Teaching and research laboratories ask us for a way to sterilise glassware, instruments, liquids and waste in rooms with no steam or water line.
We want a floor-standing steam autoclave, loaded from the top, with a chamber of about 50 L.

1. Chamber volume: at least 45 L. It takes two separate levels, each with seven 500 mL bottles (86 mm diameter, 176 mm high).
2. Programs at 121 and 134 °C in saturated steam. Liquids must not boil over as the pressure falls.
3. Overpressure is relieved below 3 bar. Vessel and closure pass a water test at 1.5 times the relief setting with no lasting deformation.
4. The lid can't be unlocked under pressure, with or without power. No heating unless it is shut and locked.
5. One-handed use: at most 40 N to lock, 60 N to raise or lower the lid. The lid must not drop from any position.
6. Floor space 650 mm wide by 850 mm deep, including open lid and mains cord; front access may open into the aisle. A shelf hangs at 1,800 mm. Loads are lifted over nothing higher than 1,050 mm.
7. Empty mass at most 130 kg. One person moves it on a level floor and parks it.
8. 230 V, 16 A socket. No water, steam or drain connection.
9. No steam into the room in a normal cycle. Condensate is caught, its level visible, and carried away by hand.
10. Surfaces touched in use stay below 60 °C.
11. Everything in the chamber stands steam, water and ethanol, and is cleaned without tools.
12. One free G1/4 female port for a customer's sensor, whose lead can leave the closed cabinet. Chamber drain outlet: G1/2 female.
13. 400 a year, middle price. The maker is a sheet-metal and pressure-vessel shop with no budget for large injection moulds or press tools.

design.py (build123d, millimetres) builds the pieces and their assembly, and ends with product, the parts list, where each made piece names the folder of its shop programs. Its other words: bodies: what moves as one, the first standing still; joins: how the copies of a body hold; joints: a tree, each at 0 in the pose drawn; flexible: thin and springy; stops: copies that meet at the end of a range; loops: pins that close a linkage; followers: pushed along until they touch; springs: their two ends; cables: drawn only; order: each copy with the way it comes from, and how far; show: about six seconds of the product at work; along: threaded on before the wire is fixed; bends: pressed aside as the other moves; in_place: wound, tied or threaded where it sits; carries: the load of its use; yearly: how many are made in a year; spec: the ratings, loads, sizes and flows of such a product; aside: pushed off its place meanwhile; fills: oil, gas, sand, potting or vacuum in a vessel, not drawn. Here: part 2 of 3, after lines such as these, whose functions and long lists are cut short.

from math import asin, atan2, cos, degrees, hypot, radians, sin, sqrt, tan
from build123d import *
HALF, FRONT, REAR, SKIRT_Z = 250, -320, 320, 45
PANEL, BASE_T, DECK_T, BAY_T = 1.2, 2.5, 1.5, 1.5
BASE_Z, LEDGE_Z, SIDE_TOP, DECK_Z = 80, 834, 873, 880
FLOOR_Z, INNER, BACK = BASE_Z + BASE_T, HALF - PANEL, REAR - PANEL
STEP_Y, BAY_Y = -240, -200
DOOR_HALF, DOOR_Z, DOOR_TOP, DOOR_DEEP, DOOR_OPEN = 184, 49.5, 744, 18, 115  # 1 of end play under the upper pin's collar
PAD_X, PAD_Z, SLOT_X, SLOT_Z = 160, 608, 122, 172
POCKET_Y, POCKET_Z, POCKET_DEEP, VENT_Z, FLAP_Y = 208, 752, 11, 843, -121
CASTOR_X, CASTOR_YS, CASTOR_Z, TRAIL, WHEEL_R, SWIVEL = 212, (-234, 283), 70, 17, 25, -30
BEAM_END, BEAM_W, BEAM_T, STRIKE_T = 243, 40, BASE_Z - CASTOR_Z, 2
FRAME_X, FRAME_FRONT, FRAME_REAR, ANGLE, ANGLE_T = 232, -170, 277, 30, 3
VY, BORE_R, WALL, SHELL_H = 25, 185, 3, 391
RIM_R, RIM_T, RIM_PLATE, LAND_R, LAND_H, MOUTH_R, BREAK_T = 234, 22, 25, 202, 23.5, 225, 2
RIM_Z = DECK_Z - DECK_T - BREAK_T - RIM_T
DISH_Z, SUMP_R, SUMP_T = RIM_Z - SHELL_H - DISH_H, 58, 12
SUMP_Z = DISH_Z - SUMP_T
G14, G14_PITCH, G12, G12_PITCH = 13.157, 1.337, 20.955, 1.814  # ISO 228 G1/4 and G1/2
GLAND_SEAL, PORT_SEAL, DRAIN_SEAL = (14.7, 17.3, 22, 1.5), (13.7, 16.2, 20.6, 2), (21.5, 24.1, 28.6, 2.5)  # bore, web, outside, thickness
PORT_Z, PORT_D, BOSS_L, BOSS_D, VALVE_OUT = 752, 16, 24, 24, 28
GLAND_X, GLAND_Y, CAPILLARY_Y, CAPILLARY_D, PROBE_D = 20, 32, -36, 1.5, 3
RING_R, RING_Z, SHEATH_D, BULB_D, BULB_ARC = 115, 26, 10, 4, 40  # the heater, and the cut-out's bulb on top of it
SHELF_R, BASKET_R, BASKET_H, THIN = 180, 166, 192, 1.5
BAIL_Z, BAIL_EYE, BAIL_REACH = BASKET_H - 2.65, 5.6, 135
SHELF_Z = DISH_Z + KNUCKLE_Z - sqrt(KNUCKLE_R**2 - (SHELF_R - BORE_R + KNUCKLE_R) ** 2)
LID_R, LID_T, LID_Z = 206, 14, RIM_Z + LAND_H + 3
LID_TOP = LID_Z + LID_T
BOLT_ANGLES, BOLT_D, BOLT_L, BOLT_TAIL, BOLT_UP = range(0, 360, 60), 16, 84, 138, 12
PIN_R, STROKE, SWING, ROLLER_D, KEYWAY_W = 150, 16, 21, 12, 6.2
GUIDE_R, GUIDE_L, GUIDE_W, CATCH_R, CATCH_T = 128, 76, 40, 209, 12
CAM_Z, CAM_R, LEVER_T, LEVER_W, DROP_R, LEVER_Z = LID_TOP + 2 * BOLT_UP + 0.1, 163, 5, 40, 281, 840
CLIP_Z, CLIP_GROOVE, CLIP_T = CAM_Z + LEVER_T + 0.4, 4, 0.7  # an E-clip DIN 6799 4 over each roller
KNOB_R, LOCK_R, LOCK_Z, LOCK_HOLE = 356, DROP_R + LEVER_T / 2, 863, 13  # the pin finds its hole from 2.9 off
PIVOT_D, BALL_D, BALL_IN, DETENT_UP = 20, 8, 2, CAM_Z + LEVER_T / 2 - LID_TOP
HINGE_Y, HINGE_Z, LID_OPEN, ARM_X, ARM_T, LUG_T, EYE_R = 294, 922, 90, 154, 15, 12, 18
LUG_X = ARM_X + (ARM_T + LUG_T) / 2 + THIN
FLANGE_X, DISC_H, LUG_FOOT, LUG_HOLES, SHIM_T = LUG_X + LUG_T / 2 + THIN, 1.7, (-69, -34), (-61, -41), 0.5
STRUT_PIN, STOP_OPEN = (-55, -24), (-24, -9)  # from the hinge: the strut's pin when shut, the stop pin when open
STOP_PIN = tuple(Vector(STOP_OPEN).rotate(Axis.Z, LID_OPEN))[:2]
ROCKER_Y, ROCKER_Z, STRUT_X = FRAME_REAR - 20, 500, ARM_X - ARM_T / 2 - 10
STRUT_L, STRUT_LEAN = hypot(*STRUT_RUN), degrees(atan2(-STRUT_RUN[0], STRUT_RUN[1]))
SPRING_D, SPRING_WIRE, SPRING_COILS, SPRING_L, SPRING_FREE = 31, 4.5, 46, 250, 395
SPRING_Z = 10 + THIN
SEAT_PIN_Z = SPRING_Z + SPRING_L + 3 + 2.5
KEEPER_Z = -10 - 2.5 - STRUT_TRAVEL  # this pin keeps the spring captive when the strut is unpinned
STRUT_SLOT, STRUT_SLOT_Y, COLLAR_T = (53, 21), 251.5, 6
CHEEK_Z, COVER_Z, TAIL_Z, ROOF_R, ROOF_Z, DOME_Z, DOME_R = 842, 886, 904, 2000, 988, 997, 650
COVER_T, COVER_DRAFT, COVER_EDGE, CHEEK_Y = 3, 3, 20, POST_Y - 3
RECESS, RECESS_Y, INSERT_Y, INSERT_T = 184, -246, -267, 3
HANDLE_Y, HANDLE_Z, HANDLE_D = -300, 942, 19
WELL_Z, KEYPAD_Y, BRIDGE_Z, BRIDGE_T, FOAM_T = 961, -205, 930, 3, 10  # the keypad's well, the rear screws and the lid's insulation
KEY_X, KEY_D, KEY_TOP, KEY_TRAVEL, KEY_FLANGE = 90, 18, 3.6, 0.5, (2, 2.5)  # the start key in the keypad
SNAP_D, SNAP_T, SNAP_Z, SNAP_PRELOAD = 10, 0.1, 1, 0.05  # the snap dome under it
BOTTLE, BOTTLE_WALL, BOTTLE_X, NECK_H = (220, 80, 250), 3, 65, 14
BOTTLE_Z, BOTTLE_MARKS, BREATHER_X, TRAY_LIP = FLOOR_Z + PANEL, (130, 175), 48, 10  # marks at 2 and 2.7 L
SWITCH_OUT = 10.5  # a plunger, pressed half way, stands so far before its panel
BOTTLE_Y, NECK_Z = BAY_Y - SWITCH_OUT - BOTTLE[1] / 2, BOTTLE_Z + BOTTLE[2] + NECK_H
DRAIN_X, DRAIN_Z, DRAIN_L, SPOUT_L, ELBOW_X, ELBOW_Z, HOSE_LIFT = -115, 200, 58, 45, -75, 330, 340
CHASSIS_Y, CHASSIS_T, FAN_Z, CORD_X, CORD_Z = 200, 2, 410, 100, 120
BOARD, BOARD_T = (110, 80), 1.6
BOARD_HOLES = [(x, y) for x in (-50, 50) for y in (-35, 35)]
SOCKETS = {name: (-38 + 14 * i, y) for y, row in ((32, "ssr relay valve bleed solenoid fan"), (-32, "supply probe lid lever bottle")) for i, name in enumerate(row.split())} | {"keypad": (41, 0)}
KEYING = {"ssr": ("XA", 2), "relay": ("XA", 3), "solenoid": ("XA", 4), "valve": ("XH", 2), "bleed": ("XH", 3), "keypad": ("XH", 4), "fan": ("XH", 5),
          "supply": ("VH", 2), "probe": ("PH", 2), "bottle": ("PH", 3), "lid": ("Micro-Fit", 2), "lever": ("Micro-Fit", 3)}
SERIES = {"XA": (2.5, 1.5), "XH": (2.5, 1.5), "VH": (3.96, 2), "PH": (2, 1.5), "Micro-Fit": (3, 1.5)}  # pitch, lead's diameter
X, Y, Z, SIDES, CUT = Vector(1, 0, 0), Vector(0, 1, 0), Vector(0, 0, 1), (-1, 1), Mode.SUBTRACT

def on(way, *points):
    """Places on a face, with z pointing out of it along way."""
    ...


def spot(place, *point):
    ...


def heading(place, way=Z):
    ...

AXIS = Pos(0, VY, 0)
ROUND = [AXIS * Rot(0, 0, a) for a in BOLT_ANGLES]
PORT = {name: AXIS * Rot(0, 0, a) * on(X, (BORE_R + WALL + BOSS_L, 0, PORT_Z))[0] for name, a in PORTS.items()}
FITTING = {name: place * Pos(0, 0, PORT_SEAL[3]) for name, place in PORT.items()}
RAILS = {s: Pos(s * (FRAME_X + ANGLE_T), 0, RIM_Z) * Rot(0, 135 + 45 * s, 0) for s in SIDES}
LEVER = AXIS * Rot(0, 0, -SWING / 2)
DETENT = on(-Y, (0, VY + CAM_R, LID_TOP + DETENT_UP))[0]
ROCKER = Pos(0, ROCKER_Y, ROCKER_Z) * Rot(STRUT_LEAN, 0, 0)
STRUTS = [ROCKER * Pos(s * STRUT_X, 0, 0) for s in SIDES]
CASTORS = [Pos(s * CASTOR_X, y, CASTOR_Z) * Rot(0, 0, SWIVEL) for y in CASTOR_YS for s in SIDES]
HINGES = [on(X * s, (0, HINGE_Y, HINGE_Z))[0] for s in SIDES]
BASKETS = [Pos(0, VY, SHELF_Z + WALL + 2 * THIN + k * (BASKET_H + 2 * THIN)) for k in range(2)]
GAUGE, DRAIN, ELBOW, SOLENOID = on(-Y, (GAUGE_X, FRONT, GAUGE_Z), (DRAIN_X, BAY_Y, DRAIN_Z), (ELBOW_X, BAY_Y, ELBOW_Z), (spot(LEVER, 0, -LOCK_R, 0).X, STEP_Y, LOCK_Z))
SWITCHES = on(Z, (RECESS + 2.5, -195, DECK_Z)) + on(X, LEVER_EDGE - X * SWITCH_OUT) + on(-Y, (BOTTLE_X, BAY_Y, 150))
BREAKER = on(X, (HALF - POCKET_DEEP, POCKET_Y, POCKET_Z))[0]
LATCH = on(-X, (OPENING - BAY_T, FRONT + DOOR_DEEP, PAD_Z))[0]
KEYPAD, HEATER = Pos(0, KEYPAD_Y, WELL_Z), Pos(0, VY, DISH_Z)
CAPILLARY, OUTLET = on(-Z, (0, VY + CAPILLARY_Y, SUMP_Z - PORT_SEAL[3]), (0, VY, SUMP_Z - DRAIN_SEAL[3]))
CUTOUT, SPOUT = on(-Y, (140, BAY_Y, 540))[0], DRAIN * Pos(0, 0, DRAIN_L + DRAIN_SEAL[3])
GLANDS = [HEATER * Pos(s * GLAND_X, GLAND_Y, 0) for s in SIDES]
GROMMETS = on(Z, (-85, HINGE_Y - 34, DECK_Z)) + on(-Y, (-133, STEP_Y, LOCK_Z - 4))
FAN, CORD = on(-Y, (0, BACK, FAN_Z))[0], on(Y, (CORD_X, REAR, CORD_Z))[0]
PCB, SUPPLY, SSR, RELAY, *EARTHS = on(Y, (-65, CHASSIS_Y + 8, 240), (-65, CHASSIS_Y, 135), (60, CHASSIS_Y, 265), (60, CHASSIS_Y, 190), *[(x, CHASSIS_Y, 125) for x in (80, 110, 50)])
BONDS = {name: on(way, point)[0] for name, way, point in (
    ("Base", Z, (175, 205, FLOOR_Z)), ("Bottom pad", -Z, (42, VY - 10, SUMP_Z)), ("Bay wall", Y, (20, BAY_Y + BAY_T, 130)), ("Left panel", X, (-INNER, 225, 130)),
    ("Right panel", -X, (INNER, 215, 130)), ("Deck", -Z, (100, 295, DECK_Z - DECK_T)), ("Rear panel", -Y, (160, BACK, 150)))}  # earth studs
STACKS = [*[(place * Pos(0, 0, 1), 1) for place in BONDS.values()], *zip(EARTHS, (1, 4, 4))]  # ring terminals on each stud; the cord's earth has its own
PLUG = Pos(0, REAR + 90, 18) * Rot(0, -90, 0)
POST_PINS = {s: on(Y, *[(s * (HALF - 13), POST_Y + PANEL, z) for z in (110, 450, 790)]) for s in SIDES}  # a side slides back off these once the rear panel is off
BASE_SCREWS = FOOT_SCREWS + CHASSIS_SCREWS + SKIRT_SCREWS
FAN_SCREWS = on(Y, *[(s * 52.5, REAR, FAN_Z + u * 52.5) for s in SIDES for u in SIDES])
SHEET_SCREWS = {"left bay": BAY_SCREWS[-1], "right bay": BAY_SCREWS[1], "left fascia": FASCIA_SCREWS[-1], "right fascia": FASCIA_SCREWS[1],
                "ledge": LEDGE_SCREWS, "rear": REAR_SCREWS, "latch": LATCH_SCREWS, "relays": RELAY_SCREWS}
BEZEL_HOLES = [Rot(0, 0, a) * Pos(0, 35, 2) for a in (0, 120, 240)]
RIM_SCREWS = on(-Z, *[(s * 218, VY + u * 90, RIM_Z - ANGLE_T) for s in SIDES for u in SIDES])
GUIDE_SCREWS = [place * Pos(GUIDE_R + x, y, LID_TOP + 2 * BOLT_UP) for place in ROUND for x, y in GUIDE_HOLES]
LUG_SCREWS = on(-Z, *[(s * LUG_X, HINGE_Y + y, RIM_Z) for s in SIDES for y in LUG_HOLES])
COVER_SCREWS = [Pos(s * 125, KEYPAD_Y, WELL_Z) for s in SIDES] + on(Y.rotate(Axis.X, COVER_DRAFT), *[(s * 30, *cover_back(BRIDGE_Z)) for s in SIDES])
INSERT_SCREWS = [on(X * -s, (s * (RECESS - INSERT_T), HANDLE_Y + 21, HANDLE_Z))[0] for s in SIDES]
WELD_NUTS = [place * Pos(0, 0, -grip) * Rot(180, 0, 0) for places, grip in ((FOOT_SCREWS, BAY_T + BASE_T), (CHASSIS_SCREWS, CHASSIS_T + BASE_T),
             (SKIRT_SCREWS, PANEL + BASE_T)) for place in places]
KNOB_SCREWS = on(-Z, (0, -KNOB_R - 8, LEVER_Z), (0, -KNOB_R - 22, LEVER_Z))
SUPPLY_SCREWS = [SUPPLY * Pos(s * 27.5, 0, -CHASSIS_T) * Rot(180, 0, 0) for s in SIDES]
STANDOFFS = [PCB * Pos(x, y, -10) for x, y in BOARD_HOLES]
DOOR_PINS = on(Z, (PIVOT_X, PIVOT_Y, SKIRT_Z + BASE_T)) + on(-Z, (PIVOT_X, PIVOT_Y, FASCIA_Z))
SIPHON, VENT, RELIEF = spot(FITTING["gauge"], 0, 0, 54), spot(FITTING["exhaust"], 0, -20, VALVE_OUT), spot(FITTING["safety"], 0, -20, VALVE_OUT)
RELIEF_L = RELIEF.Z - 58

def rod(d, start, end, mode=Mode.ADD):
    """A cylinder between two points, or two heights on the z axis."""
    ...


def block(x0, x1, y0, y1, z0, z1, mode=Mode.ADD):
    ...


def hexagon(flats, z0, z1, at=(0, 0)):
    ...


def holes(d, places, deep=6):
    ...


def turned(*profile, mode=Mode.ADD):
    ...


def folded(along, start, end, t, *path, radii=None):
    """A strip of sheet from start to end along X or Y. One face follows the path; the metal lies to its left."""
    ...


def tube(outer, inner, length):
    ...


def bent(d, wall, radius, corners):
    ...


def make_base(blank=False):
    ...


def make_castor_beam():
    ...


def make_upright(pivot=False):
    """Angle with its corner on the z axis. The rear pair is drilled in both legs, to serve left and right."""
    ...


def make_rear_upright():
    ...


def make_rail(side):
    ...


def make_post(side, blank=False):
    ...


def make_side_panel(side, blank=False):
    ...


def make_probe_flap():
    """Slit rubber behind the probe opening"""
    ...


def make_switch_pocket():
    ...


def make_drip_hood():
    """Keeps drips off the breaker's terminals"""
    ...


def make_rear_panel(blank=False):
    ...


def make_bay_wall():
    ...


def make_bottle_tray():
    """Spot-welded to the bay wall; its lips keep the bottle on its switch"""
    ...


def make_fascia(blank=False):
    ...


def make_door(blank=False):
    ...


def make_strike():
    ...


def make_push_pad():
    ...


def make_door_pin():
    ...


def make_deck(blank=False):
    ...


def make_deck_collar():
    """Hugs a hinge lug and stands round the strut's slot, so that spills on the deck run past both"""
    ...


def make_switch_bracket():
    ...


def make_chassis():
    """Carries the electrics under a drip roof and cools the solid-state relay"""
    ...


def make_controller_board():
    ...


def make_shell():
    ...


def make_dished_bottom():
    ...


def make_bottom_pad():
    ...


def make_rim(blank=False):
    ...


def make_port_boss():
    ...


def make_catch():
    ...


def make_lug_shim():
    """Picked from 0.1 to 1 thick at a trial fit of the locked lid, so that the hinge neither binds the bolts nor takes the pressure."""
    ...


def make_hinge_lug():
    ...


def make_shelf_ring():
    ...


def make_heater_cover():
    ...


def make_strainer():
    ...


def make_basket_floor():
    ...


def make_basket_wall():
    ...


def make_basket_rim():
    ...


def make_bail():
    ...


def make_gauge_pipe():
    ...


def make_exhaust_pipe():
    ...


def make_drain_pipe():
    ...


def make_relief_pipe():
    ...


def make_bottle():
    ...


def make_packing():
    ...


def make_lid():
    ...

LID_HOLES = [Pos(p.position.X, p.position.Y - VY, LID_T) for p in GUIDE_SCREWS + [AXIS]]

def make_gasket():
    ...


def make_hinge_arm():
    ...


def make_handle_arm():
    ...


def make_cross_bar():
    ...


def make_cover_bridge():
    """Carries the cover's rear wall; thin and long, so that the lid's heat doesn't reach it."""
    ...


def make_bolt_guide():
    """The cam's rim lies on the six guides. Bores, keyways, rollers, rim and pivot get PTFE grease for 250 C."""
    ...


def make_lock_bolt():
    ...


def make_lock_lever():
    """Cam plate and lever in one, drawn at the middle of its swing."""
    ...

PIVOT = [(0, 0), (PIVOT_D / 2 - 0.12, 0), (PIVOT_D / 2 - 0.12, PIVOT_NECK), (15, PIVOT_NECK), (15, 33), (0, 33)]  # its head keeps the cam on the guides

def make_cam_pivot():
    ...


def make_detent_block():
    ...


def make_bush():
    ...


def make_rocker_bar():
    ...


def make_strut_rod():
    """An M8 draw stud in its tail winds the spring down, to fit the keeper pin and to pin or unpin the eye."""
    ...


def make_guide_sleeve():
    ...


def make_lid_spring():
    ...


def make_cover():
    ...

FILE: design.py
def make_insert():
    inner = RECESS - INSERT_T
    with BuildPart() as part:
        folded(X, 0.5 - inner, inner - 0.5, INSERT_T, (RECESS_Y - 1, 960), (INSERT_Y, 960), (INSERT_Y, 893), (FRONT + 3, 856), (FRONT + 3, CHEEK_Z), radii=(10, 30, 6))
        for s in SIDES:  # reliefs beside the cheeks' bends
            block(s * inner - 3.5, s * inner + 3.5, INSERT_Y, INSERT_Y + INSERT_T, 910, 946, CUT)
        with BuildSketch(Plane.XY.offset(913)), Locations((0, INSERT_Y - 10)):
            RectangleRounded(2 * RECESS, 20 + 2 * INSERT_T, 2 * INSERT_T)
            RectangleRounded(2 * inner, 20, INSERT_T, mode=CUT)
            Rectangle(500, 50, align=(Align.CENTER, Align.MAX), mode=CUT)
        extrude(amount=30)
        with BuildSketch(Plane.YZ.offset(inner), Plane.YZ.offset(-RECESS)) as cheek:
            Polygon((FRONT + 1, CHEEK_Z), (INSERT_Y - 4, CHEEK_Z), (INSERT_Y - 4, 960), (FRONT + 6, 953), align=None)
            fillet(cheek.vertices().sort_by_distance((FRONT, 953))[0], COVER_EDGE)
        extrude(amount=INSERT_T)
        block(-92, 92, FRONT, FRONT + 10, CHEEK_Z, LEVER_Z + LEVER_T + 4, CUT)  # gate for the lever
        rod(10.3, (-HALF, HANDLE_Y, HANDLE_Z), (HALF, HANDLE_Y, HANDLE_Z), CUT)
        holes(4.5, INSERT_SCREWS)
    return part.part


def make_handle_bar():
    end = RECESS - INSERT_T
    with BuildPart() as part:
        rod(HANDLE_D, -end, end)
        for d, deep in ((6, 15), (5, 19)):
            holes(d, on(Z, (0, 0, end)) + on(-Z, (0, 0, -end)), deep)
    return part.part


def make_knob():
    with BuildPart() as part:
        with BuildSketch(Plane.YZ) as outline:
            Polygon((0, -2), (0, 27), (-32, 27), (-38, -2), align=None)
            fillet(outline.vertices().sort_by_distance((-32, 27))[0], 12)
        extrude(amount=17, both=True)
        fillet(part.edges().filter_by(lambda e: abs(e.center().X) > 16 and e.center().Y < -1 and e.center().Z > 0), 4)
        block(-10.2, 10.2, -29.5, 0, -2, LEVER_T, CUT)  # seat for the lever's tang
        holes(2.3, [Pos(0, KNOB_R, -LEVER_Z) * place for place in KNOB_SCREWS], 15)
    return part.part


# Bought fasteners
def screw(d, length, head, high, key=0):
    """A socket cap screw or, without a key size, a pan head with a cross recess."""
    with BuildPart() as part:
        rod(head, 0, high)
        chamfer(part.edges().sort_by(Axis.Z)[-1], high * (0.1 if key else 0.35))
        rod(d, -length, 0)
        with BuildSketch(Plane.XY.offset(high)):
            if key:
                RegularPolygon(key / 2, 6, major_radius=False)
            else:
                Rectangle(head / 2, d / 5)
                Rectangle(d / 5, head / 2)
        extrude(amount=-high / 2, mode=CUT)
    return part.part


def nut(d, flats, high):
    with BuildPart() as part:
        hexagon(flats, 0, high)
        rod(d, 0, high, CUT)
    return part.part


def stepped(*steps, bore=0):
    """A round part from (diameter, from, to)."""
    with BuildPart() as part:
        for step in steps:
            rod(*step)
        if bore:
            rod(bore, -100, 100, CUT)
    return part.part


def seal_ring(bore, web, outside, t):
    return tube(outside, web, t)


def seal_lip(bore, web, outside, t):
    """Drawn free; its steel ring limits the squeeze to 23 %."""
    return stepped((web, -0.15 * t, 1.15 * t), bore=bore)


def shoulder_screw(d, length, head, high, key, thread, tail):
    with BuildPart() as part:
        add(screw(d, length, head, high, key))
        rod(0.78 * thread, -length - 3, -length)
        rod(thread, -length - tail, -length - 2.8)
    return part.part


def make_drive_pin():
    """Its grooved half sits in the bolt; keyway and roller run on the plain half."""
    return stepped((6, -22.5, 0), (CLIP_GROOVE, 0, 2.5), (6, CLIP_T + 0.05, 2.5))


def make_roller_clip():
    with BuildPart() as part:
        with BuildSketch():
            Circle(4.5)
            Circle(CLIP_GROOVE / 2, mode=CUT)
            Rectangle(5, 3.3, align=(Align.MIN, Align.CENTER), mode=CUT)
        extrude(amount=CLIP_T)
    return part.part


def make_disc_spring():
    """Set 0.45 down, to 1350 N: the four bronze faces of the two hinges then hold about 10 N m."""
    with BuildPart() as part:
        turned((15.75, 0), (14.5, 0), (8.15, DISC_H - 1.25), (8.15, DISC_H), (9, DISC_H), (15.75, 1.25))
    return part.part


def make_detent_body():
    with BuildPart() as part:
        rod(12, -26.3, -0.3)
        rod(BALL_D + 0.1, -14, 0, CUT)
        with BuildSketch(Plane.XY.offset(-26.3)):
            RegularPolygon(3, 6, major_radius=False)
        extrude(amount=4, mode=CUT)
    return part.part


# Bought units
def make_castor_fork():
    axle = WHEEL_R - CASTOR_Z
    with BuildPart() as part:
        rod(36, -6.2, -4.2)
        with BuildSketch(Plane.XZ.offset(11), Plane.XZ.offset(-13)):
            Polygon((-12, -5), (TRAIL - 7, axle - 3), (TRAIL + 7, axle + 3), (12, -5), align=None)
            with Locations((TRAIL, axle)):
                Circle(8)
        extrude(amount=2)
        rod(6, (TRAIL, -17, axle), (TRAIL, 15, axle))
        rod(10, (TRAIL, -17.5, axle), (TRAIL, -15.4, axle))
        rod(12.2, -7, 0, CUT)
    return part.part


def make_castor_wheel():
    with BuildPart() as part:
        rod(2 * WHEEL_R, -9, 9)
        fillet(part.edges().filter_by(GeomType.CIRCLE), 3.5)
        rod(14, -10.8, 10.8)
        rod(6.2, -11, 11, CUT)
    return part.part


def make_castor_pedal():
    """Swings under the skirt; with the castor turned outward, its tread stands 30 past the cabinet's side."""
    with BuildPart() as part:
        block(-7, 40, -6, 9, 13.2, 15.2)
        block(16, 40, 7, 9, 13.2, 38)
        rod(6.2, 0, 20, CUT)
    return part.part


def make_gauge_case():  # its clear window is left out
    with BuildPart() as part:
        turned((3, -52), (7, -52), (7, -28), (30, -28), (30, 0), (39, 0), (39, 1), (38, 2), (32, 2), (30.5, 7), (28, 7), (28, -3), (0, -3), (0, -42), (3, -42))
        holes(3.2, BEZEL_HOLES)
    return part.part


def make_gauge_dial():
    with BuildPart() as part:
        add(Pos(0, 0, -3) * tube(56, 2.1, 3))
        with PolarLocations(23, 21, -45, 270, endpoint=True):
            Box(5, 0.7, 0.6, mode=CUT)
    return part.part


def make_gauge_pointer():
    with BuildPart() as part:
        with BuildSketch(Plane.XY.offset(0.2)):
            Polygon((-10, -1.8), (22, -0.4), (22, 0.4), (-10, 1.8), align=None, rotation=225)
            Circle(3)
        extrude(amount=1)
        rod(2, -2.8, 1)
    return part.part


def make_heater():
    ring, turn, z = RING_R, 15, RING_Z
    centre = Vector(GLAND_X + turn, sqrt((ring - turn) ** 2 - (GLAND_X + turn) ** 2))
    meet = centre * ring / (ring - turn) + Z * z
    with BuildPart() as part:
        with BuildLine() as path:
            for s in SIDES:
                FilletPolyline((s * GLAND_X, GLAND_Y, 0), (s * GLAND_X, GLAND_Y, z), (s * GLAND_X, centre.Y, z), radius=turn)
                TangentArc((s * GLAND_X, centre.Y, z), (s * meet.X, meet.Y, z), tangent=Y)
            ThreePointArc(meet, (0, -ring, z), (-meet.X, meet.Y, z))
        with BuildSketch(Plane(path.wire() @ 0)):
            Circle(SHEATH_D / 2)
        sweep(path=path.wire())
        for s in SIDES:
            hexagon(22, GLAND_SEAL[3], 7, (s * GLAND_X, GLAND_Y))
            for d, end in ((14, -22), (8, -32), (3, -42)):
                rod(d, (s * GLAND_X, GLAND_Y, end), (s * GLAND_X, GLAND_Y, 2))
    return part.part


def make_terminal_boot():
    with BuildPart() as part:
        turned((3.8, -23), (5.5, -23), (5.5, -44), (3, -50), (1.6, -50), (1.6, -46), (3.8, -43))
    return part.part


def make_cutout():
    """The switch head; its reset button stands in the bay."""
    with BuildPart() as part:
        block(-20, 20, -18, 18, -28, -BAY_T)
        rod(10, -BAY_T, 7)
        rod(5, 7, 11)
        for s in SIDES:
            block(s * 8 - 0.4, s * 8 + 0.4, -26, -18, -21, -15)
    return part.part


def make_cutout_bulb():
    """Lies on top of the heated ring, which is the first place to fall dry."""
    top = Z * (RING_Z + (SHEATH_D + BULB_D) / 2)
    start = Pos(top) * Rot(0, 0, -BULB_ARC / 2) * Pos(0, -RING_R)
    with BuildPart() as part:
        with BuildSketch(Plane(start.position, z_dir=heading(start, X))):
            Circle(BULB_D / 2)
        revolve(axis=Axis.Z, revolution_arc=BULB_ARC)
        add(bent(CAPILLARY_D, 0, 8, [(0, CAPILLARY_Y, -45), top + Y * CAPILLARY_Y, spot(start, -20, 0, 0), spot(start, 1, 0, 0)]))
    return part.part


def make_bulb_band():
    with BuildPart() as part:
        with BuildSketch(Plane.YZ), Locations((-RING_R, RING_Z + BULB_D / 2)):
            SlotOverall(SHEATH_D + BULB_D + 0.6, SHEATH_D + 0.6, rotation=90)
            SlotOverall(SHEATH_D + BULB_D, SHEATH_D, rotation=90, mode=CUT)
        extrude(amount=2.3, both=True)
    return part.part


def make_insulation():
    with BuildPart() as part:
        add(AXIS * Pos(0, 0, 480) * tube(2 * (BORE_R + WALL) + 40, 2 * (BORE_R + WALL), 360))
        holes(BOSS_D + 2, PORT.values(), 30)
    return part.part


def make_lid_insulation():
    """Lies on the arms over the hot lid and lock, and keeps the cover's roof under 50 C"""
    with BuildPart() as part:
        block(-RECESS, RECESS, VY - LID_R - 5, VY + LID_R + 30, HINGE_Z + EYE_R, HINGE_Z + EYE_R + FOAM_T)
    return part.part


def male_end(thread=G14, flats=19):
    rod(thread, -12, 0)
    hexagon(flats, 0, 7)


def union(thread, flats, pipe):
    with BuildPart() as part:
        male_end(thread, flats)
        rod(pipe + 6, 7, 12)
        hexagon(pipe + 8, 12, 24)
        rod(pipe - 2, -12, 14, CUT)
        rod(pipe, 14, 24, CUT)
    return part.part


def make_port_plug():
    with BuildPart() as part:
        male_end()
    return part.part


def stem_gland(stem):
    with BuildPart() as part:
        male_end()
        rod(9, 7, 10)
        hexagon(12, 10, 20)
        rod(stem, -12, 20, CUT)
    return part.part


def make_probe():
    """Goes in from the chamber, leads first; its 60 long leg hangs in the steam between wall and baskets."""
    wall = -PORT_SEAL[3] - BOSS_L - WALL
    return bent(PROBE_D, 0, 6, [(0, 0, 28), (0, 0, wall - 4.5), (0, -60, wall - 3)])


def make_pressure_switch():
    with BuildPart() as part:
        male_end()
        rod(12, 7, 12)
        rod(42, 12, 22)
        rod(28, 22, 40)
        rod(4, -12, 12, CUT)
        for s in SIDES:
            block(s * 6 - 0.4, s * 6 + 0.4, -22, -10, 30, 36)
    return part.part


def make_vacuum_breaker():
    """Lets air into the cooling chamber, which would else hold the lid down and suck the bottle's water back."""
    with BuildPart() as part:
        male_end()
        rod(17, 7, 26)
    return part.part


def angle_valve(top_d, top_h):
    """Inlet along z, outlet for a 10 mm pipe downward, coil or spring bonnet upward."""
    with BuildPart() as part:
        male_end()
        rod(16, 7, 16)
        block(-12, 12, -12, 12, VALVE_OUT - 12, VALVE_OUT + 12)
        rod(18, (0, -30, VALVE_OUT), (0, 16, VALVE_OUT))
        rod(top_d, (0, 16, VALVE_OUT), (0, 16 + top_h, VALVE_OUT))
        rod(8, -12, VALVE_OUT + 5, CUT)
        rod(7.5, (0, -20, VALVE_OUT), (0, 0, VALVE_OUT), CUT)
        rod(10, (0, -30, VALVE_OUT), (0, -20, VALVE_OUT), CUT)
    return part.part


def make_exhaust_valve():
    """Two seats side by side: the larger lets the air out, the smaller lets the pressure down at 0.2 g/s."""
    with BuildPart() as part:
        add(angle_valve(32, 40))
        block(12, 40, -12, 12, VALVE_OUT - 12, VALVE_OUT + 12)
        rod(22, (29, 12, VALVE_OUT), (29, 46, VALVE_OUT))
    return part.part


def bulkhead_end(pipe):
    rod(20, -12, 0)
    rod(18, -24, -12)
    hexagon(27, 0, 6)
    rod(pipe, -24, -14, CUT)


def make_hose_elbow():
    out = BAY_Y - BOTTLE_Y
    with BuildPart() as part:
        bulkhead_end(10)
        block(-8, 8, -8, 10, 6, out + 8)
        rod(10, (0, 10, out), (0, 32, out))  # tail for a hose of 10 bore
        with Locations(on(Y, (0, 29, out))):
            Cone(5.6, 5, 6)
        rod(8, -14, out + 5, CUT)
        rod(7.5, (0, 0, out), (0, 32, out), CUT)
    return part.part


def make_hose():
    return bent(14, 2, 45, [(x, BOTTLE_Y, z) for x, z in ((ELBOW_X, ELBOW_Z + 10), (ELBOW_X, NECK_Z + 80), (BOTTLE_X, NECK_Z + 80), (BOTTLE_X, BOTTLE_Z + 18))])


def make_hose_clip():
    with BuildPart() as part:
        rod(15.2, 0, 8)
        for s in SIDES:  # ears, pinched to free it
            block(s * 4 - 0.4, s * 4 + 0.4, -16, -5, 0, 8)
        rod(13.6, 0, 8, CUT)
    return part.part


def make_drain_valve():
    with BuildPart() as part:
        bulkhead_end(12)
        block(-14, 14, -14, 16, 6, 44)
        hexagon(26, 44, DRAIN_L)
        rod(10, -14, DRAIN_L, CUT)
        rod(G12, DRAIN_L - 12, DRAIN_L, CUT)  # outlet G1/2
        with Locations((0, 0, 30)):
            Sphere(9.05, mode=CUT)
        rod(6.1, (0, 0, 30), (0, 16, 30), CUT)
    return part.part


def make_drain_spout():
    """Ends past the base's edge, over a bucket; it is plugged while the chamber is in use."""
    with BuildPart() as part:
        male_end(G12, 27)
        rod(26, 7, SPOUT_L)
        rod(14, -12, SPOUT_L, CUT)
        rod(G12, SPOUT_L - 12, SPOUT_L, CUT)  # outlet G1/2
    return part.part


def make_drain_handle():
    with BuildPart() as part:
        with Locations((0, 0, 30)):
            Sphere(9)
        rod(6, (0, 0, 30), (0, 22, 30))
        block(-25, 25, 20, 34, 26, 34)
        rod(10, (-10, 0, 30), (10, 0, 30), CUT)
    return part.part


def make_switch_body():
    with BuildPart() as part:
        block(-7, 7, -12, 12, -22, -THIN)
        rod(10, -THIN, 7)
        for s in SIDES:
            block(-2.4, 2.4, s * 6 - 0.4, s * 6 + 0.4, -29, -22)
        rod(4.1, -10, 7, CUT)
    return part.part


def make_switch_plunger():
    with BuildPart() as part:
        rod(4, -5, SWITCH_OUT)
        fillet(part.edges().sort_by(Axis.Z)[-1], 1.9)
    return part.part


def make_solenoid():
    with BuildPart() as part:
        rod(24, -32, -DECK_T)
        rod(10, -DECK_T, 5)
        block(-20, -10, -5, 5, -30, -10)  # the contact that the pin works
        rod(6.1, -24, 5, CUT)
    return part.part


def make_latch_holder():
    with BuildPart() as part:
        block(6.5, 58, -7, 7, 0, 20)
        block(30, 50, -17, 17, 0, 2.5)
        rod(6.7, (0, 0, 13), (30, 0, 13), CUT)
        with BuildSketch(), Locations((40, -12), (40, 12)):  # slots set the door flush
            SlotOverall(7, 4.5)
        extrude(amount=2.5, mode=CUT)
    return part.part


def make_breaker():
    with BuildPart() as part:
        block(-20, 20, -28, 28, 0, 2)
        block(-17.9, 17.9, -24.9, 24.9, -44, 0)
        block(-4, 4, -25.4, 25.4, -4, -PANEL)  # snap lugs
        rod(6, (14, 12, 2), (14, 12, 3))  # test button
        with Locations((0, 0, -48)), GridLocations(12, 28, 2, 2):
            Box(6.3, 0.8, 8)
        block(-9, 9, -17, 17, -6, 2, CUT)
        rod(3.1, (-10, 0, 0), (10, 0, 0), CUT)
    return part.part


def make_breaker_rocker():
    with BuildPart() as part:
        with BuildSketch(Plane.YZ):
            Polygon((-15, -0.9), (0, -3), (15, -6), (15, 3), (0, 4), (-14, 8), align=None)
        extrude(amount=8.8, both=True)
        rod(3, (-9.9, 0, 0), (9.9, 0, 0))
    return part.part


def make_keypad():
    with BuildPart() as part:
        with BuildSketch():
            RectangleRounded(230, 50, 5)
        extrude(amount=3)
        block(-100, -20, -14, 14, 2.6, 3, CUT)  # display
        with Locations((30, 0, 3)), GridLocations(22, 22, 3, 2):
            Cylinder(7, 0.6)
        pocket = stepped((SNAP_D + 0.2, SNAP_Z, 3), (KEY_D + 0.2, KEY_FLANGE[1], 3), (KEY_D + 2.4, KEY_FLANGE[0] - KEY_TRAVEL - 0.1, KEY_FLANGE[1]))
        add(Pos(KEY_X, 0, 0) * pocket, mode=CUT)
    return part.part


def make_start_key():
    """The dome holds its flange up under the keypad's face; its pip presses the dome flat onto the contact."""
    return stepped((SNAP_D / 4, SNAP_Z + SNAP_T + KEY_TRAVEL, KEY_TOP), (KEY_D + 2, *KEY_FLANGE), (KEY_D, KEY_FLANGE[1], KEY_TOP))


def make_snap_dome():
    """The start key's spring and contact, drawn free. The scallops between its four legs are left out"""
    rise = KEY_TRAVEL + SNAP_PRELOAD
    with BuildPart() as part:
        with BuildSketch(Plane.XZ):
            with BuildLine():
                for t in (0, SNAP_T):
                    TangentArc((0, rise + t), (SNAP_D / 2, t), tangent=X)
                Line((0, rise), (0, rise + SNAP_T))
                Line((SNAP_D / 2, 0), (SNAP_D / 2, SNAP_T))
            make_face()
        revolve(axis=Axis.Z)
    return part.part


def relay(width, high):
    with BuildPart() as part:
        block(-30, 30, -width / 2, width / 2, 0, 3)
        block(-18, 18, -width / 2, width / 2, 3, high)
        with Locations((0, 0, high)), GridLocations(24, 24, 2, 2):  # terminals
            Cylinder(3, 4)
        holes(4.5, [Pos(s * 23.8, 0, 3) for s in SIDES])
    return part.part


def make_power_supply():
    with BuildPart() as part:
        block(-39, 39, -25.5, 25.5, 0, 28)
        block(25, 39, -25.5, 25.5, 14, 28, CUT)
        with Locations((32, 0, 14)), GridLocations(1, 7.62, 1, 5):  # terminals
            Cylinder(3, 4)
        holes(3, [SUPPLY.inverse() * place for place in SUPPLY_SCREWS])
    return part.part


def make_fan_frame():
    with BuildPart() as part:
        block(-60, 60, -60, 60, 0, 25)
        rod(116, 0, 25, CUT)
        block(-59, 59, -3, 3, 22, 25)
        block(-3, 3, -59, 59, 22, 25)
        rod(42, 22, 25)
        add([Pos(0, 0, 23) * tube(d, d - 3, 2) for d in (58, 74, 90, 104)])  # finger guard
        rod(8, 6, 22)
        holes(4.3, [FAN.inverse() * place for place in FAN_SCREWS], 30)
    return part.part


def make_fan_rotor():
    with BuildPart() as part:
        rod(42, 3, 21.8)
        with PolarLocations(37, 7), Locations(Location((0, 0, 12), (35, 0, 0))):
            Box(38, 18, 1.2)
        rod(8.1, 5.8, 22, CUT)
    return part.part


def make_mains_plug():
    with BuildPart() as part:
        turned((0, 0), (7, 0), (18, 20), (18, 48), (0, 48))
        for s in SIDES:  # CEE 7/7 pins
            rod(4.8, (0, s * 9.5, 48), (0, s * 9.5, 67))
    return part.part


if __name__ == "__main__":
    upright, rear_upright, door_pin, boss, catch, lug, bush = make_upright(), make_rear_upright(), make_door_pin(), make_port_boss(), make_catch(), make_hinge_lug(), make_bush()
    hinge_arm, handle_arm, guide, bolt, strut, spring = make_hinge_arm(), make_handle_arm(), make_bolt_guide(), make_lock_bolt(), make_strut_rod(), make_lid_spring()
    basket_floor, basket_wall, basket_rim, bail = make_basket_floor(), make_basket_wall(), make_basket_rim(), make_bail()
    sheet_screw, lid_screw, small_screw = screw(4.2, 9.5, 8, 3.1), screw(6, 30, 10, 6, 5), screw(3, 5, 5.6, 2.4)
    axles = [place * on(-Y, (TRAIL, 0, WHEEL_R - CASTOR_Z))[0] for place in CASTORS]
    pivot_top, sealed_ports = LID_TOP + PIVOT[-1][1], [*PORT.values(), Pos(CAPILLARY.position)]
    sealed_drains = Pos(OUTLET.position), DRAIN * Pos(0, 0, DRAIN_L)
    assembly = Compound(children=[
        make_base(),  # Base-1
        *[Pos(0, y, BASE_Z - BEAM_T / 2) * make_castor_beam() for y in CASTOR_YS],  # Castor beam
        *[Pos(s * FRAME_X, FRAME_FRONT, 0) * Rot(0, 0, 45 + 45 * s) * upright for s in SIDES],  # Front upright
        *[Pos(s * FRAME_X, FRAME_REAR, 0) * Rot(0, 0, 225 - 45 * s) * rear_upright for s in SIDES],  # Rear upright
        RAILS[-1] * make_rail(-1),  # Left rail-1
        RAILS[1] * make_rail(1),  # Right rail-1
        make_post(-1),  # Left post-1
        make_post(1),  # Right post-1
        make_side_panel(-1),  # Left panel-1
        make_side_panel(1),  # Right panel-1
        make_switch_pocket(),  # Switch pocket-1
        Pos(HALF - POCKET_DEEP - PANEL, POCKET_Y, POCKET_Z + 29) * make_drip_hood(),  # Drip hood-1
        on(-X, (INNER, FLAP_Y, PORT_Z))[0] * make_probe_flap(),  # Probe flap-1
        make_rear_panel(),  # Rear panel-1
        make_bay_wall(),  # Bay wall-1
        Pos(BOTTLE_X, BOTTLE_Y, FLOOR_Z) * make_bottle_tray(),  # Bottle tray-1
        make_fascia(),  # Fascia-1
        make_door(),  # Door-1
        on(Y, (DOOR_HALF - 3, FRONT + PANEL, PAD_Z))[0] * make_strike(),  # Strike-1
        on(-Y, (PAD_X, FRONT, PAD_Z))[0] * make_push_pad(),  # Push pad-1
        *[place * door_pin for place in DOOR_PINS],  # Door pin
        make_deck(),  # Deck-1
        *[Pos(0, 0, DECK_Z + COLLAR_T / 2) * Rot(0, 90 - 90 * s, 0) * make_deck_collar() for s in SIDES],  # Deck collar
        Pos(SWITCHES[1].position) * make_switch_bracket(),  # Switch bracket-1
        make_chassis(),  # Chassis-1
        PCB * make_controller_board(),  # Controller board-1
        make_shell(),  # Shell-1
        HEATER * make_dished_bottom(),  # Dished bottom-1
        HEATER * make_bottom_pad(),  # Bottom pad-1
        Pos(0, VY, RIM_Z) * make_rim(),  # Rim-1
        *[place * boss for place in PORT.values()],  # Port boss
        *[place * Pos(CATCH_R, 0, RIM_Z + RIM_T) * catch for place in ROUND],  # Catch
        *[Pos(s * LUG_X, HINGE_Y, HINGE_Z) * lug for s in SIDES],  # Hinge lug
        *[Pos(s * LUG_X, HINGE_Y, RIM_Z + RIM_T) * make_lug_shim() for s in SIDES],  # Lug shim
        Pos(0, VY, SHELF_Z) * make_shelf_ring(),  # Shelf ring-1
        Pos(0, VY, SHELF_Z + WALL) * make_heater_cover(),  # Heater cover-1
        Pos(0, VY, DISH_Z - THIN) * make_strainer(),  # Strainer-1
        *[place * Pos(0, 0, -THIN) * basket_floor for place in BASKETS],  # Basket floor
        *[place * basket_wall for place in BASKETS],  # Basket wall
        *[place * Pos(0, 0, BASKET_H) * basket_rim for place in BASKETS],  # Basket rim
        *[place * Pos(0, 0, BAIL_Z) * bail for place in BASKETS],  # Bail
        make_gauge_pipe(),  # Gauge pipe-1
        make_exhaust_pipe(),  # Exhaust pipe-1
        make_drain_pipe(),  # Drain pipe-1
        Pos(RELIEF - Z * RELIEF_L) * make_relief_pipe(),  # Relief pipe-1
        Pos(BOTTLE_X, BOTTLE_Y, BOTTLE_Z) * make_bottle(),  # Bottle-1
        Pos(BOTTLE_X, BOTTLE_Y, NECK_Z) * make_packing(),  # Packing-1
        Pos(0, VY, LID_Z) * make_lid(),  # Lid-1
        Pos(0, VY, LID_Z) * make_gasket(),  # Gasket-1
        *[Pos(s * ARM_X, HINGE_Y, HINGE_Z) * hinge_arm for s in SIDES],  # Hinge arm
        *[Pos(s * (RECESS + 2.5), 0, 0) * handle_arm for s in SIDES],  # Handle arm
        make_cross_bar(),  # Cross bar-1
        make_cover_bridge(),  # Cover bridge-1
        *[place * Pos(GUIDE_R, 0, LID_TOP + BOLT_UP) * guide for place in ROUND],  # Bolt guide
        *[place * on(X, (BOLT_TAIL, 0, LID_TOP + BOLT_UP))[0] * bolt for place in ROUND],  # Lock bolt
        LEVER * make_lock_lever(),  # Lock lever-1
        Pos(0, VY, LID_TOP) * make_cam_pivot(),  # Cam pivot-1
        *[place * bush for place in [on(X * s, (s * (LUG_X - LUG_T / 2), HINGE_Y, HINGE_Z))[0] for s in SIDES] + [p * Pos(0, 0, 10 - LUG_T) for p in STRUTS]],  # Bush
        DETENT * make_detent_block(),  # Detent block-1
        ROCKER * make_rocker_bar(),  # Rocker bar-1
        *[place * strut for place in STRUTS],  # Strut rod
        *[place * Pos(0, 0, SPRING_Z) * spring for place in STRUTS],  # Lid spring
        *[place * Pos(0, 0, SPRING_Z) * make_guide_sleeve() for place in STRUTS],  # Guide sleeve
        make_cover(),  # Cover-1
        make_insert(),  # Insert-1
        on(X, (0, HANDLE_Y, HANDLE_Z))[0] * make_handle_bar(),  # Handle bar-1
        LEVER * Pos(0, -KNOB_R, LEVER_Z) * make_knob(),  # Knob-1
        *[place * stepped((10, 0, 15), (36, -4, 0), (12, -7, -4), (17, -8.4, -6.4)) for place in CASTORS],  # Castor head
        *[place * make_castor_fork() for place in CASTORS],  # Castor fork
        *[place * make_castor_wheel() for place in axles],  # Castor wheel
        *[place * make_castor_pedal() for place in axles[:2]],  # Castor pedal
        GAUGE * make_gauge_case(),  # Gauge case-1
        GAUGE * make_gauge_dial(),  # Gauge dial-1
        GAUGE * make_gauge_pointer(),  # Gauge pointer-1
        HEATER * make_heater(),  # Heater-1
        *[place * seal_ring(*GLAND_SEAL) for place in GLANDS],  # Heater seal ring
        *[place * seal_lip(*GLAND_SEAL) for place in GLANDS],  # Heater seal lip
        *[place * seal_ring(*PORT_SEAL) for place in sealed_ports],  # Port seal ring

        *[place * seal_lip(*PORT_SEAL) for place in sealed_ports],  # Port seal lip
        *[place * seal_ring(*DRAIN_SEAL) for place in sealed_drains],  # Drain seal ring
        *[place * seal_lip(*DRAIN_SEAL) for place in sealed_drains],  # Drain seal lip
        *[Pos(s * GLAND_X, VY + GLAND_Y, SUMP_Z - 7) * nut(14, 21, 7) for s in SIDES],  # Heater nut
        CUTOUT * make_cutout(),  # Thermal cut-out-1
        HEATER * make_cutout_bulb(),  # Cut-out phial-1
        *[HEATER * Rot(0, 0, s * BULB_ARC / 3) * make_bulb_band() for s in SIDES],  # Phial band
        CAPILLARY * stem_gland(CAPILLARY_D),  # Capillary union-1
        *[place * make_terminal_boot() for place in GLANDS],  # Terminal boot
        make_insulation(),  # Insulation-1
        make_lid_insulation(),  # Lid insulation-1
        Pos(0, VY, RIM_Z + RIM_T) * tube(2 * RIM_R, 2 * MOUTH_R, BREAK_T),  # Thermal break-1
        FITTING["gauge"] * union(G14, 19, 6),  # Gauge union-1
        OUTLET * union(G12, 27, 12),  # Drain union-1
        FITTING["spare"] * make_port_plug(),  # Port plug-1
        FITTING["probe"] * make_probe(),  # Probe-1
        FITTING["probe"] * stem_gland(PROBE_D),  # Probe union-1
        FITTING["pressure"] * make_pressure_switch(),  # Pressure switch-1
        FITTING["exhaust"] * make_exhaust_valve(),  # Exhaust valve-1
        FITTING["safety"] * angle_valve(22, 50),  # Safety valve-1
        FITTING["vacuum"] * make_vacuum_breaker(),  # Vacuum breaker-1
        ELBOW * make_hose_elbow(),  # Hose elbow-1
        make_hose(),  # Exhaust hose-1
        Pos(ELBOW_X, BOTTLE_Y, ELBOW_Z + 14) * make_hose_clip(),  # Hose clip-1
        DRAIN * make_drain_valve(),  # Drain valve-1
        DRAIN * make_drain_handle(),  # Drain handle-1
        SPOUT * make_drain_spout(),  # Drain spout-1
        SPOUT * Pos(0, 0, SPOUT_L) * stepped((G12, -9, 0), (32, 0, 9)),  # Drain plug-1
        *[place * Pos(0, 0, -t - 5) * nut(20, 26, 5) for place, t in ((DRAIN, BAY_T), (ELBOW, BAY_T), (CORD, PANEL))],  # Bulkhead nut
        *[place * make_switch_body() for place in SWITCHES],  # Switch body
        *[place * make_switch_plunger() for place in SWITCHES],  # Switch plunger
        SOLENOID * make_solenoid(),  # Solenoid-1
        SOLENOID * stepped((6, -13, 18)),  # Solenoid pin-1
        *[place * nut(10, 13, 3) for place in SWITCHES + [SOLENOID, CUTOUT]],  # Panel nut
        DETENT * make_detent_body(),  # Detent body-1
        DETENT * Pos(0, 0, BALL_IN - BALL_D / 2) * Sphere(BALL_D / 2),  # Detent ball-1
        LATCH * make_latch_holder(),  # Latch holder-1
        LATCH * on(X, (0, 0, 13))[0] * stepped((6.5, 4, 28)),  # Latch plunger-1
        LATCH * on(X, (0, 0, 13))[0] * stepped((10, 0, 4)),  # Latch magnet-1
        BREAKER * make_breaker(),  # Breaker-1
        BREAKER * make_breaker_rocker(),  # Breaker rocker-1
        KEYPAD * make_keypad(),  # Keypad-1
        KEYPAD * Pos(KEY_X, 0, 0) * make_start_key(),  # Start key-1
        KEYPAD * Pos(KEY_X, 0, SNAP_Z) * make_snap_dome(),  # Snap dome-1
        SSR * relay(45, 23),  # Solid-state relay-1
        RELAY * relay(34, 36),  # Cut-out relay-1
        SUPPLY * make_power_supply(),  # Power supply-1
        FAN * make_fan_frame(),  # Fan frame-1
        FAN * make_fan_rotor(),  # Fan rotor-1
        CORD * stepped((20, -9, 0), (26, 0, 5), (23, 5, 24), bore=9),  # Cable gland-1
        *[place * stepped((20, 0, 2), (16, -DECK_T, 0), (18, -DECK_T - 2, -DECK_T), bore=5) for place in GROMMETS],  # Grommet
        PLUG * make_mains_plug(),  # Mains plug-1
        *[place * Pos(0, 0, -CHASSIS_T) * stepped((4, 0, 12)) for place in EARTHS],  # Earth stud
        *[place * stepped((5.5, 0, 1), (4, 1, 9)) for place in BONDS.values()],  # Bonding stud
        *[place * Pos(0, 0, k) * tube(10, 4.3, 1) for place, count in STACKS for k in range(count)],  # Earth terminal
        *[place * Pos(0, 0, count) * tube(8, 4.3, 1) for place, count in STACKS],  # Lock washer
        *[place * Pos(0, 0, count + 1) * nut(4, 7, 3.2) for place, count in STACKS],  # Earth nut
        *[place * nut(4, 7, 3.2) for place in WELD_NUTS],  # Weld nut
        *[place * tube(4.2, 3, 10) for place in STANDOFFS],  # Standoff
        *[place * Pos(0, 0, -t) * Rot(180, 0, 0) * stepped((6.4, -0.9, 0), (8.7, 0, 2), bore=5) for place, t in zip(DOOR_PINS, (BASE_T, PANEL))],  # Clinch nut
        *[place * sheet_screw for places in SHEET_SCREWS.values() for place in places],  # Sheet screw
        *[GAUGE * place * screw(2.9, 6.5, 5.6, 2.2) for place in BEZEL_HOLES],  # Bezel screw
        *[LEVER * place * screw(2.9, 13, 5.6, 2.2) for place in KNOB_SCREWS],  # Tapping screw
        *[place * screw(5, 12, 9, 3) for place in FAN_SCREWS],  # Fan screw
        *[PCB * Pos(x, y, BOARD_T) * small_screw for x, y in BOARD_HOLES],  # Small screw
        *[place * screw(3, 4, 5.6, 2.4) for place in SUPPLY_SCREWS],  # Supply screw
        *[place * screw(8, 16, 13, 8, 6) for place in RIM_SCREWS],  # Rim screw
        *[place * lid_screw for place in GUIDE_SCREWS],  # Lid screw
        *[place * screw(6, 40, 10, 6, 5) for place in LUG_SCREWS + [Pos(0, VY, pivot_top)]],  # Long screw
        *[place * screw(4, 10, 8, 3.1) for place in COVER_SCREWS + BASE_SCREWS + INSERT_SCREWS],  # Machine screw
        *[on(X * -s, (s * RECESS, HANDLE_Y, HANDLE_Z))[0] * tube(10, 6.4, INSERT_T) for s in SIDES],  # Handle spacer
        *[on(X * s, (s * (RECESS + 5), HANDLE_Y, HANDLE_Z))[0] * screw(6, 20, 10, 6, 5) for s in SIDES],  # Handle screw
        *[on(X * -s, (s * (STRUT_X - 10), HINGE_Y + STRUT_PIN[0], HINGE_Z + STRUT_PIN[1]))[0] * shoulder_screw(10, 20, 16, 7, 5, 8, 13) for s in SIDES],  # Shoulder screw
        *[place * Pos(PIN_R, 0, CLIP_Z) * make_drive_pin() for place in ROUND],  # Drive pin
        *[place * Pos(PIN_R, 0, CAM_Z) * tube(ROLLER_D, 6.05, LEVER_T) for place in ROUND],  # Cam roller
        *[place * Pos(PIN_R, 0, CLIP_Z) * make_roller_clip() for place in ROUND],  # Roller clip
        *[place * stepped((4, -6, 6)) for s in SIDES for place in POST_PINS[s]],  # Post pin
        *[on(X * s, (s * (ARM_X - ARM_T / 2), HINGE_Y + STOP_PIN[0], HINGE_Z + STOP_PIN[1]))[0] * stepped((10, 0, 26)) for s in SIDES],  # Stop pin
        *[on(X * -s, (s * (FRAME_X + 4), ROCKER_Y, ROCKER_Z))[0] * stepped((10, 0, 30)) for s in SIDES],  # Rocker pin
        *[place * on(X, (-14, 0, z))[0] * stepped((5, 0, 28)) for z in (SEAT_PIN_Z, KEEPER_Z) for place in STRUTS],  # Seat pin
        *[place * Pos(0, 0, SPRING_Z + SPRING_L) * tube(30, 17, 3) for place in STRUTS],  # Seat washer
        *[place * Pos(0, 0, FLANGE_X + 3 + DISC_H) * shoulder_screw(16, 30, 24, 11, 8, 12, 18) for place in HINGES],  # Hinge screw
        *[place * Pos(0, 0, FLANGE_X + 3) * make_disc_spring() for place in HINGES],  # Disc spring
        *[place * Pos(0, 0, FLANGE_X) * tube(30, 17, 3) for place in HINGES],  # Thrust washer
        *[place * Pos(0, 0, ARM_X + ARM_T / 2) * tube(30, 16.2, THIN) for place in HINGES],  # Friction washer
        *[place * Pos(0, 0, ARM_X - ARM_T / 2 - 2.5) * tube(24, 13, 2.5) for place in HINGES],  # Hinge washer
        *[place * Pos(0, 0, ARM_X - ARM_T / 2 - 10.5) * nut(12, 19, 8) for place in HINGES],  # Hinge nut
    ])


def copies(name, *numbers):
    """Name-1 to Name-n, or Name-a to Name-b."""
    return [f"{name}-{k}" for k in range(numbers[0] if len(numbers) > 1 else 1, numbers[-1] + 1)]


def made(material, finish, *names, **more):
    return {name: {"folder": name.lower().replace(" ", "_"), "material": material, "finish": finish, **more} for name in names}


def unit(sold_as, material, finish, grams, *threads):
    return {"bought": sold_as, "material": material, "finish": finish, "grams": grams, "threads": list(threads)}


def thread(male, d, pitch, z0, z1, place=Pos()):
    return {"male": male, "d": d, "pitch": pitch, "from": spot(place, 0, 0, z0), "to": spot(place, 0, 0, z1)}


def put(what, way=Z, travel=40):
    return {"put": [what] if isinstance(what, str) else what, "from": way, "travel": travel}


def group(name, first, *steps):
    return {"group": name, "steps": [{"put": [first]}, *steps]}


def screws(name):
    names = [key for key, places in SHEET_SCREWS.items() for _ in places]
    return put([f"Sheet screw-{k}" for k, key in enumerate(names, 1) if key == name], heading(SHEET_SCREWS[name][0]), 14)


def seal(name, k, way, travel=40):
    return put([f"{name} seal {piece}-{k}" for piece in ("ring", "lip")], way, travel)


def bond(name):
    k = list(BONDS).index(name) + 1
    return [put(f"{piece}-{k}", heading(BONDS[name]), 14) for piece in ("Bonding stud", "Earth terminal", "Lock washer", "Earth nut")]


def joint(name, kind, base, at, axis, span=None, **more):
    return {"name": name, "type": kind, "on": base, "moves": name, "at": at, "axis": axis, **({"range": span} if span else {}), **more}


def wire(colour, start, end, *via, d=2):
    """A lead between two terminals; each is a place whose z points away from its unit."""
    points = [start.position, *map(Vector, via), end.position]
    ways = [heading(start), *[(b - a).normalized() for a, b in zip(points, points[2:])], -heading(end)]
    return {"d": d, "finish": f"{colour} silicone", "through": [["frame", p, w] for p, w in zip(points, ways)]}


def lead(socket, pin, end, *via):
    (x, y), (pitch, d) = SOCKETS[socket], SERIES[KEYING[socket][0]]
    return wire(("red", "black")[pin], PCB * Pos(x + pitch * pin, y, BOARD_T), end, *[Vector(p) + X * 2 * pin for p in via], d=d)


def pair(socket, ends, *via):
    """Both leads from a socket of the board to its unit."""
    return [lead(socket, pin, end, *via) for pin, end in enumerate(ends)]


def act(name, moved, grip, at, by, *curve, source="worked"):
    return {"act": name, "joint": moved, "from": curve[0][0], "to": curve[-1][0], "grip": grip, "at": at, "hold": "Base-1", "by": by, "curve": curve, "source": source}


STAINLESS, WHITE, SILVER = "stainless steel 304", "#e6eaee paint", "#b4b8cc paint"
CASTOR, DIAL = "swivel castor with nylon wheel 50 x 18, offset 17, stem M10 x 15, 50 kg, side brake on the front pair", "steam pressure gauge 60, 0 to 4 bar, front flange, 6 mm compression inlet"
BALL_VALVE, SWITCH = "stainless bulkhead ball valve, 12 mm compression to G1/2, 10 bar 180 C, 1000 N mm", "panel-mount plunger microswitch M10, 5 A, 125 C, 1 N, stroke 7"
LOCK, PUSH_LATCH = "tubular pull solenoid 12 V 5 W, continuous duty, pin 6, stroke 11, spring return, M10 nose, with a contact that closes in the last 1.5 mm of the pin's way out", "screw-on push latch with neodymium magnet, 12 mm travel, 12 N"
MAINS, KEYS, BLOWER = "two-pole rocker switch and earth-leakage circuit breaker (RCBO) 250 V 16 A, trips at 30 mA, snap-in, 6 N", "self-adhesive membrane keypad with serial display, 5 V 0.3 W, keys 3 N", "axial fan 120 x 120 x 25 with finger guard, 12 V 3.6 W"
BALL_PLUNGER = "ball plunger M12 x 26, socket, stainless, 30 to 55 N"
PORT_THREAD, BULKHEAD_THREAD = thread(True, G14, G14_PITCH, 0, -12), thread(True, 20, 1.5, 0, -9)
FLIP, DOWN, BOLTS = Rot(180, 0, 0), Rot(90, 0, 0), range(1, len(BOLT_ANGLES) + 1)
POLES = {(x, y): BREAKER * Pos(6 * x, 14 * y, -52) * FLIP for x in SIDES for y in SIDES}
SSR_AT, RELAY_AT = ({(x, y): place * Pos(12 * x, 12 * y, z) for x in SIDES for y in SIDES} for place, z in ((SSR, 25), (RELAY, 38)))
SUPPLY_AT = [SUPPLY * Pos(32, 7.62 * k, 16) for k in range(-2, 3)]
HEATER_AT, CUTOUT_AT = [HEATER * Pos(s * GLAND_X, GLAND_Y, -42) * FLIP for s in SIDES], [CUTOUT * Pos(8 * s, -26, -18) * DOWN for s in SIDES]
PRESSURE_AT = [FITTING["pressure"] * Pos(6 * s, -22, 33) * DOWN for s in SIDES]
COIL_AT, CONTACT_AT = [SOLENOID * Pos(4 * s, -12, -24) * DOWN for s in SIDES], [SOLENOID * Pos(-16, -5, z) * DOWN for z in (-14, -26)]
SWITCH_AT = [[place * Pos(0, 6 * s, -29) * FLIP for s in SIDES] for place in SWITCHES]
BOND_AT = {name: place * Pos(4.5, 0, 2) for name, place in BONDS.items()}
EARTH_AT = [place * Rot(0, 0, 90 * k) * Pos(4.8, 0, k + 1) for place, count in STACKS[-2:] for k in range(count)]
INLET = CORD * Pos(0, 0, -9) * FLIP
LEFT_LOOM = [(-145, 240, 240), (-208, 215, 250), (-222, 60, 330), (-222, -90, 600)]
THROUGH_STEP = [spot(GROMMETS[1], -1, 0, z) for z in (-20, -6, 3, 6)]
TREAD_AT, BOTTLE_WAY = spot(CASTORS[1], TRAIL + 33, -30, WHEEL_R - CASTOR_Z + 9), Z.rotate(Axis.X, 30)
UNLOCKED = {"interlock": 11, "lever": SWING}
OPENED = {**UNLOCKED, "lid": LID_OPEN}
STRUT_TOP, KNOB_AT, HANDLE_AT = spot(STRUTS[1], 0, 0, STRUT_L), spot(LEVER, 0, -KNOB_R - 18, LEVER_Z + 14), [0, HANDLE_Y, HANDLE_Z]
LOCK_DRAG = ["Detent body-1", ["Detent ball-1", "Lock lever-1"], ["Gasket-1", "Rim-1"], *[[f"Lock bolt-{k}", f"Catch-{k}"] for k in BOLTS]]
HOSE_GRIP, KEY_SNAP = [["Exhaust hose-1", "Hose elbow-1"]], [["Snap dome-1", "Start key-1"]]
LID_DRAG = [*copies("Lid spring", 2), *copies("Disc spring", 2), *[[f"{a}-{k}", f"{b}-{k}"] for a, b in (("Friction washer", "Hinge lug"), ("Thrust washer", "Bush")) for k in (1, 2)]]

product = {
    "name": "Top-loading steam autoclave, 50 L",
    "yearly": 400,
    "pieces": {
        **made("steel DC01", WHITE, "Base", "Left panel", "Right panel", "Switch pocket", "Drip hood", "Rear panel", "Fascia", "Door", "Strike"),
        **made("steel DC01", "dark grey paint", "Bay wall", "Bottle tray"),
        **made("mild steel S235", WHITE, "Castor beam", "Front upright", "Rear upright", "Left rail", "Right rail"),
        **made("mild steel S235", "zinc steel", "Rocker bar"),
        **made("aluminium 6063-T6", SILVER, "Left post", "Right post"),
        **made("aluminium 5052-H32", "aluminium", "Chassis"),
        **made(STAINLESS, "stainless steel", "Deck", "Switch bracket", "Door pin", "Shell", "Dished bottom", "Bottom pad", "Rim", "Port boss", "Catch", "Hinge lug",
               "Shelf ring", "Heater cover", "Strainer", "Basket floor", "Basket wall", "Basket rim", "Bail", "Gauge pipe", "Exhaust pipe", "Drain pipe", "Relief pipe",
               "Lug shim", "Hinge arm", "Handle arm", "Cross bar", "Cover bridge", "Lock lever", "Detent block", "Strut rod"),
        **made(STAINLESS, "stainless steel", "Lid", threads=[thread(False, 6, 1, 0, -8.5, place) for place in LID_HOLES]),
        **made(STAINLESS, "polished stainless steel", "Handle bar"),
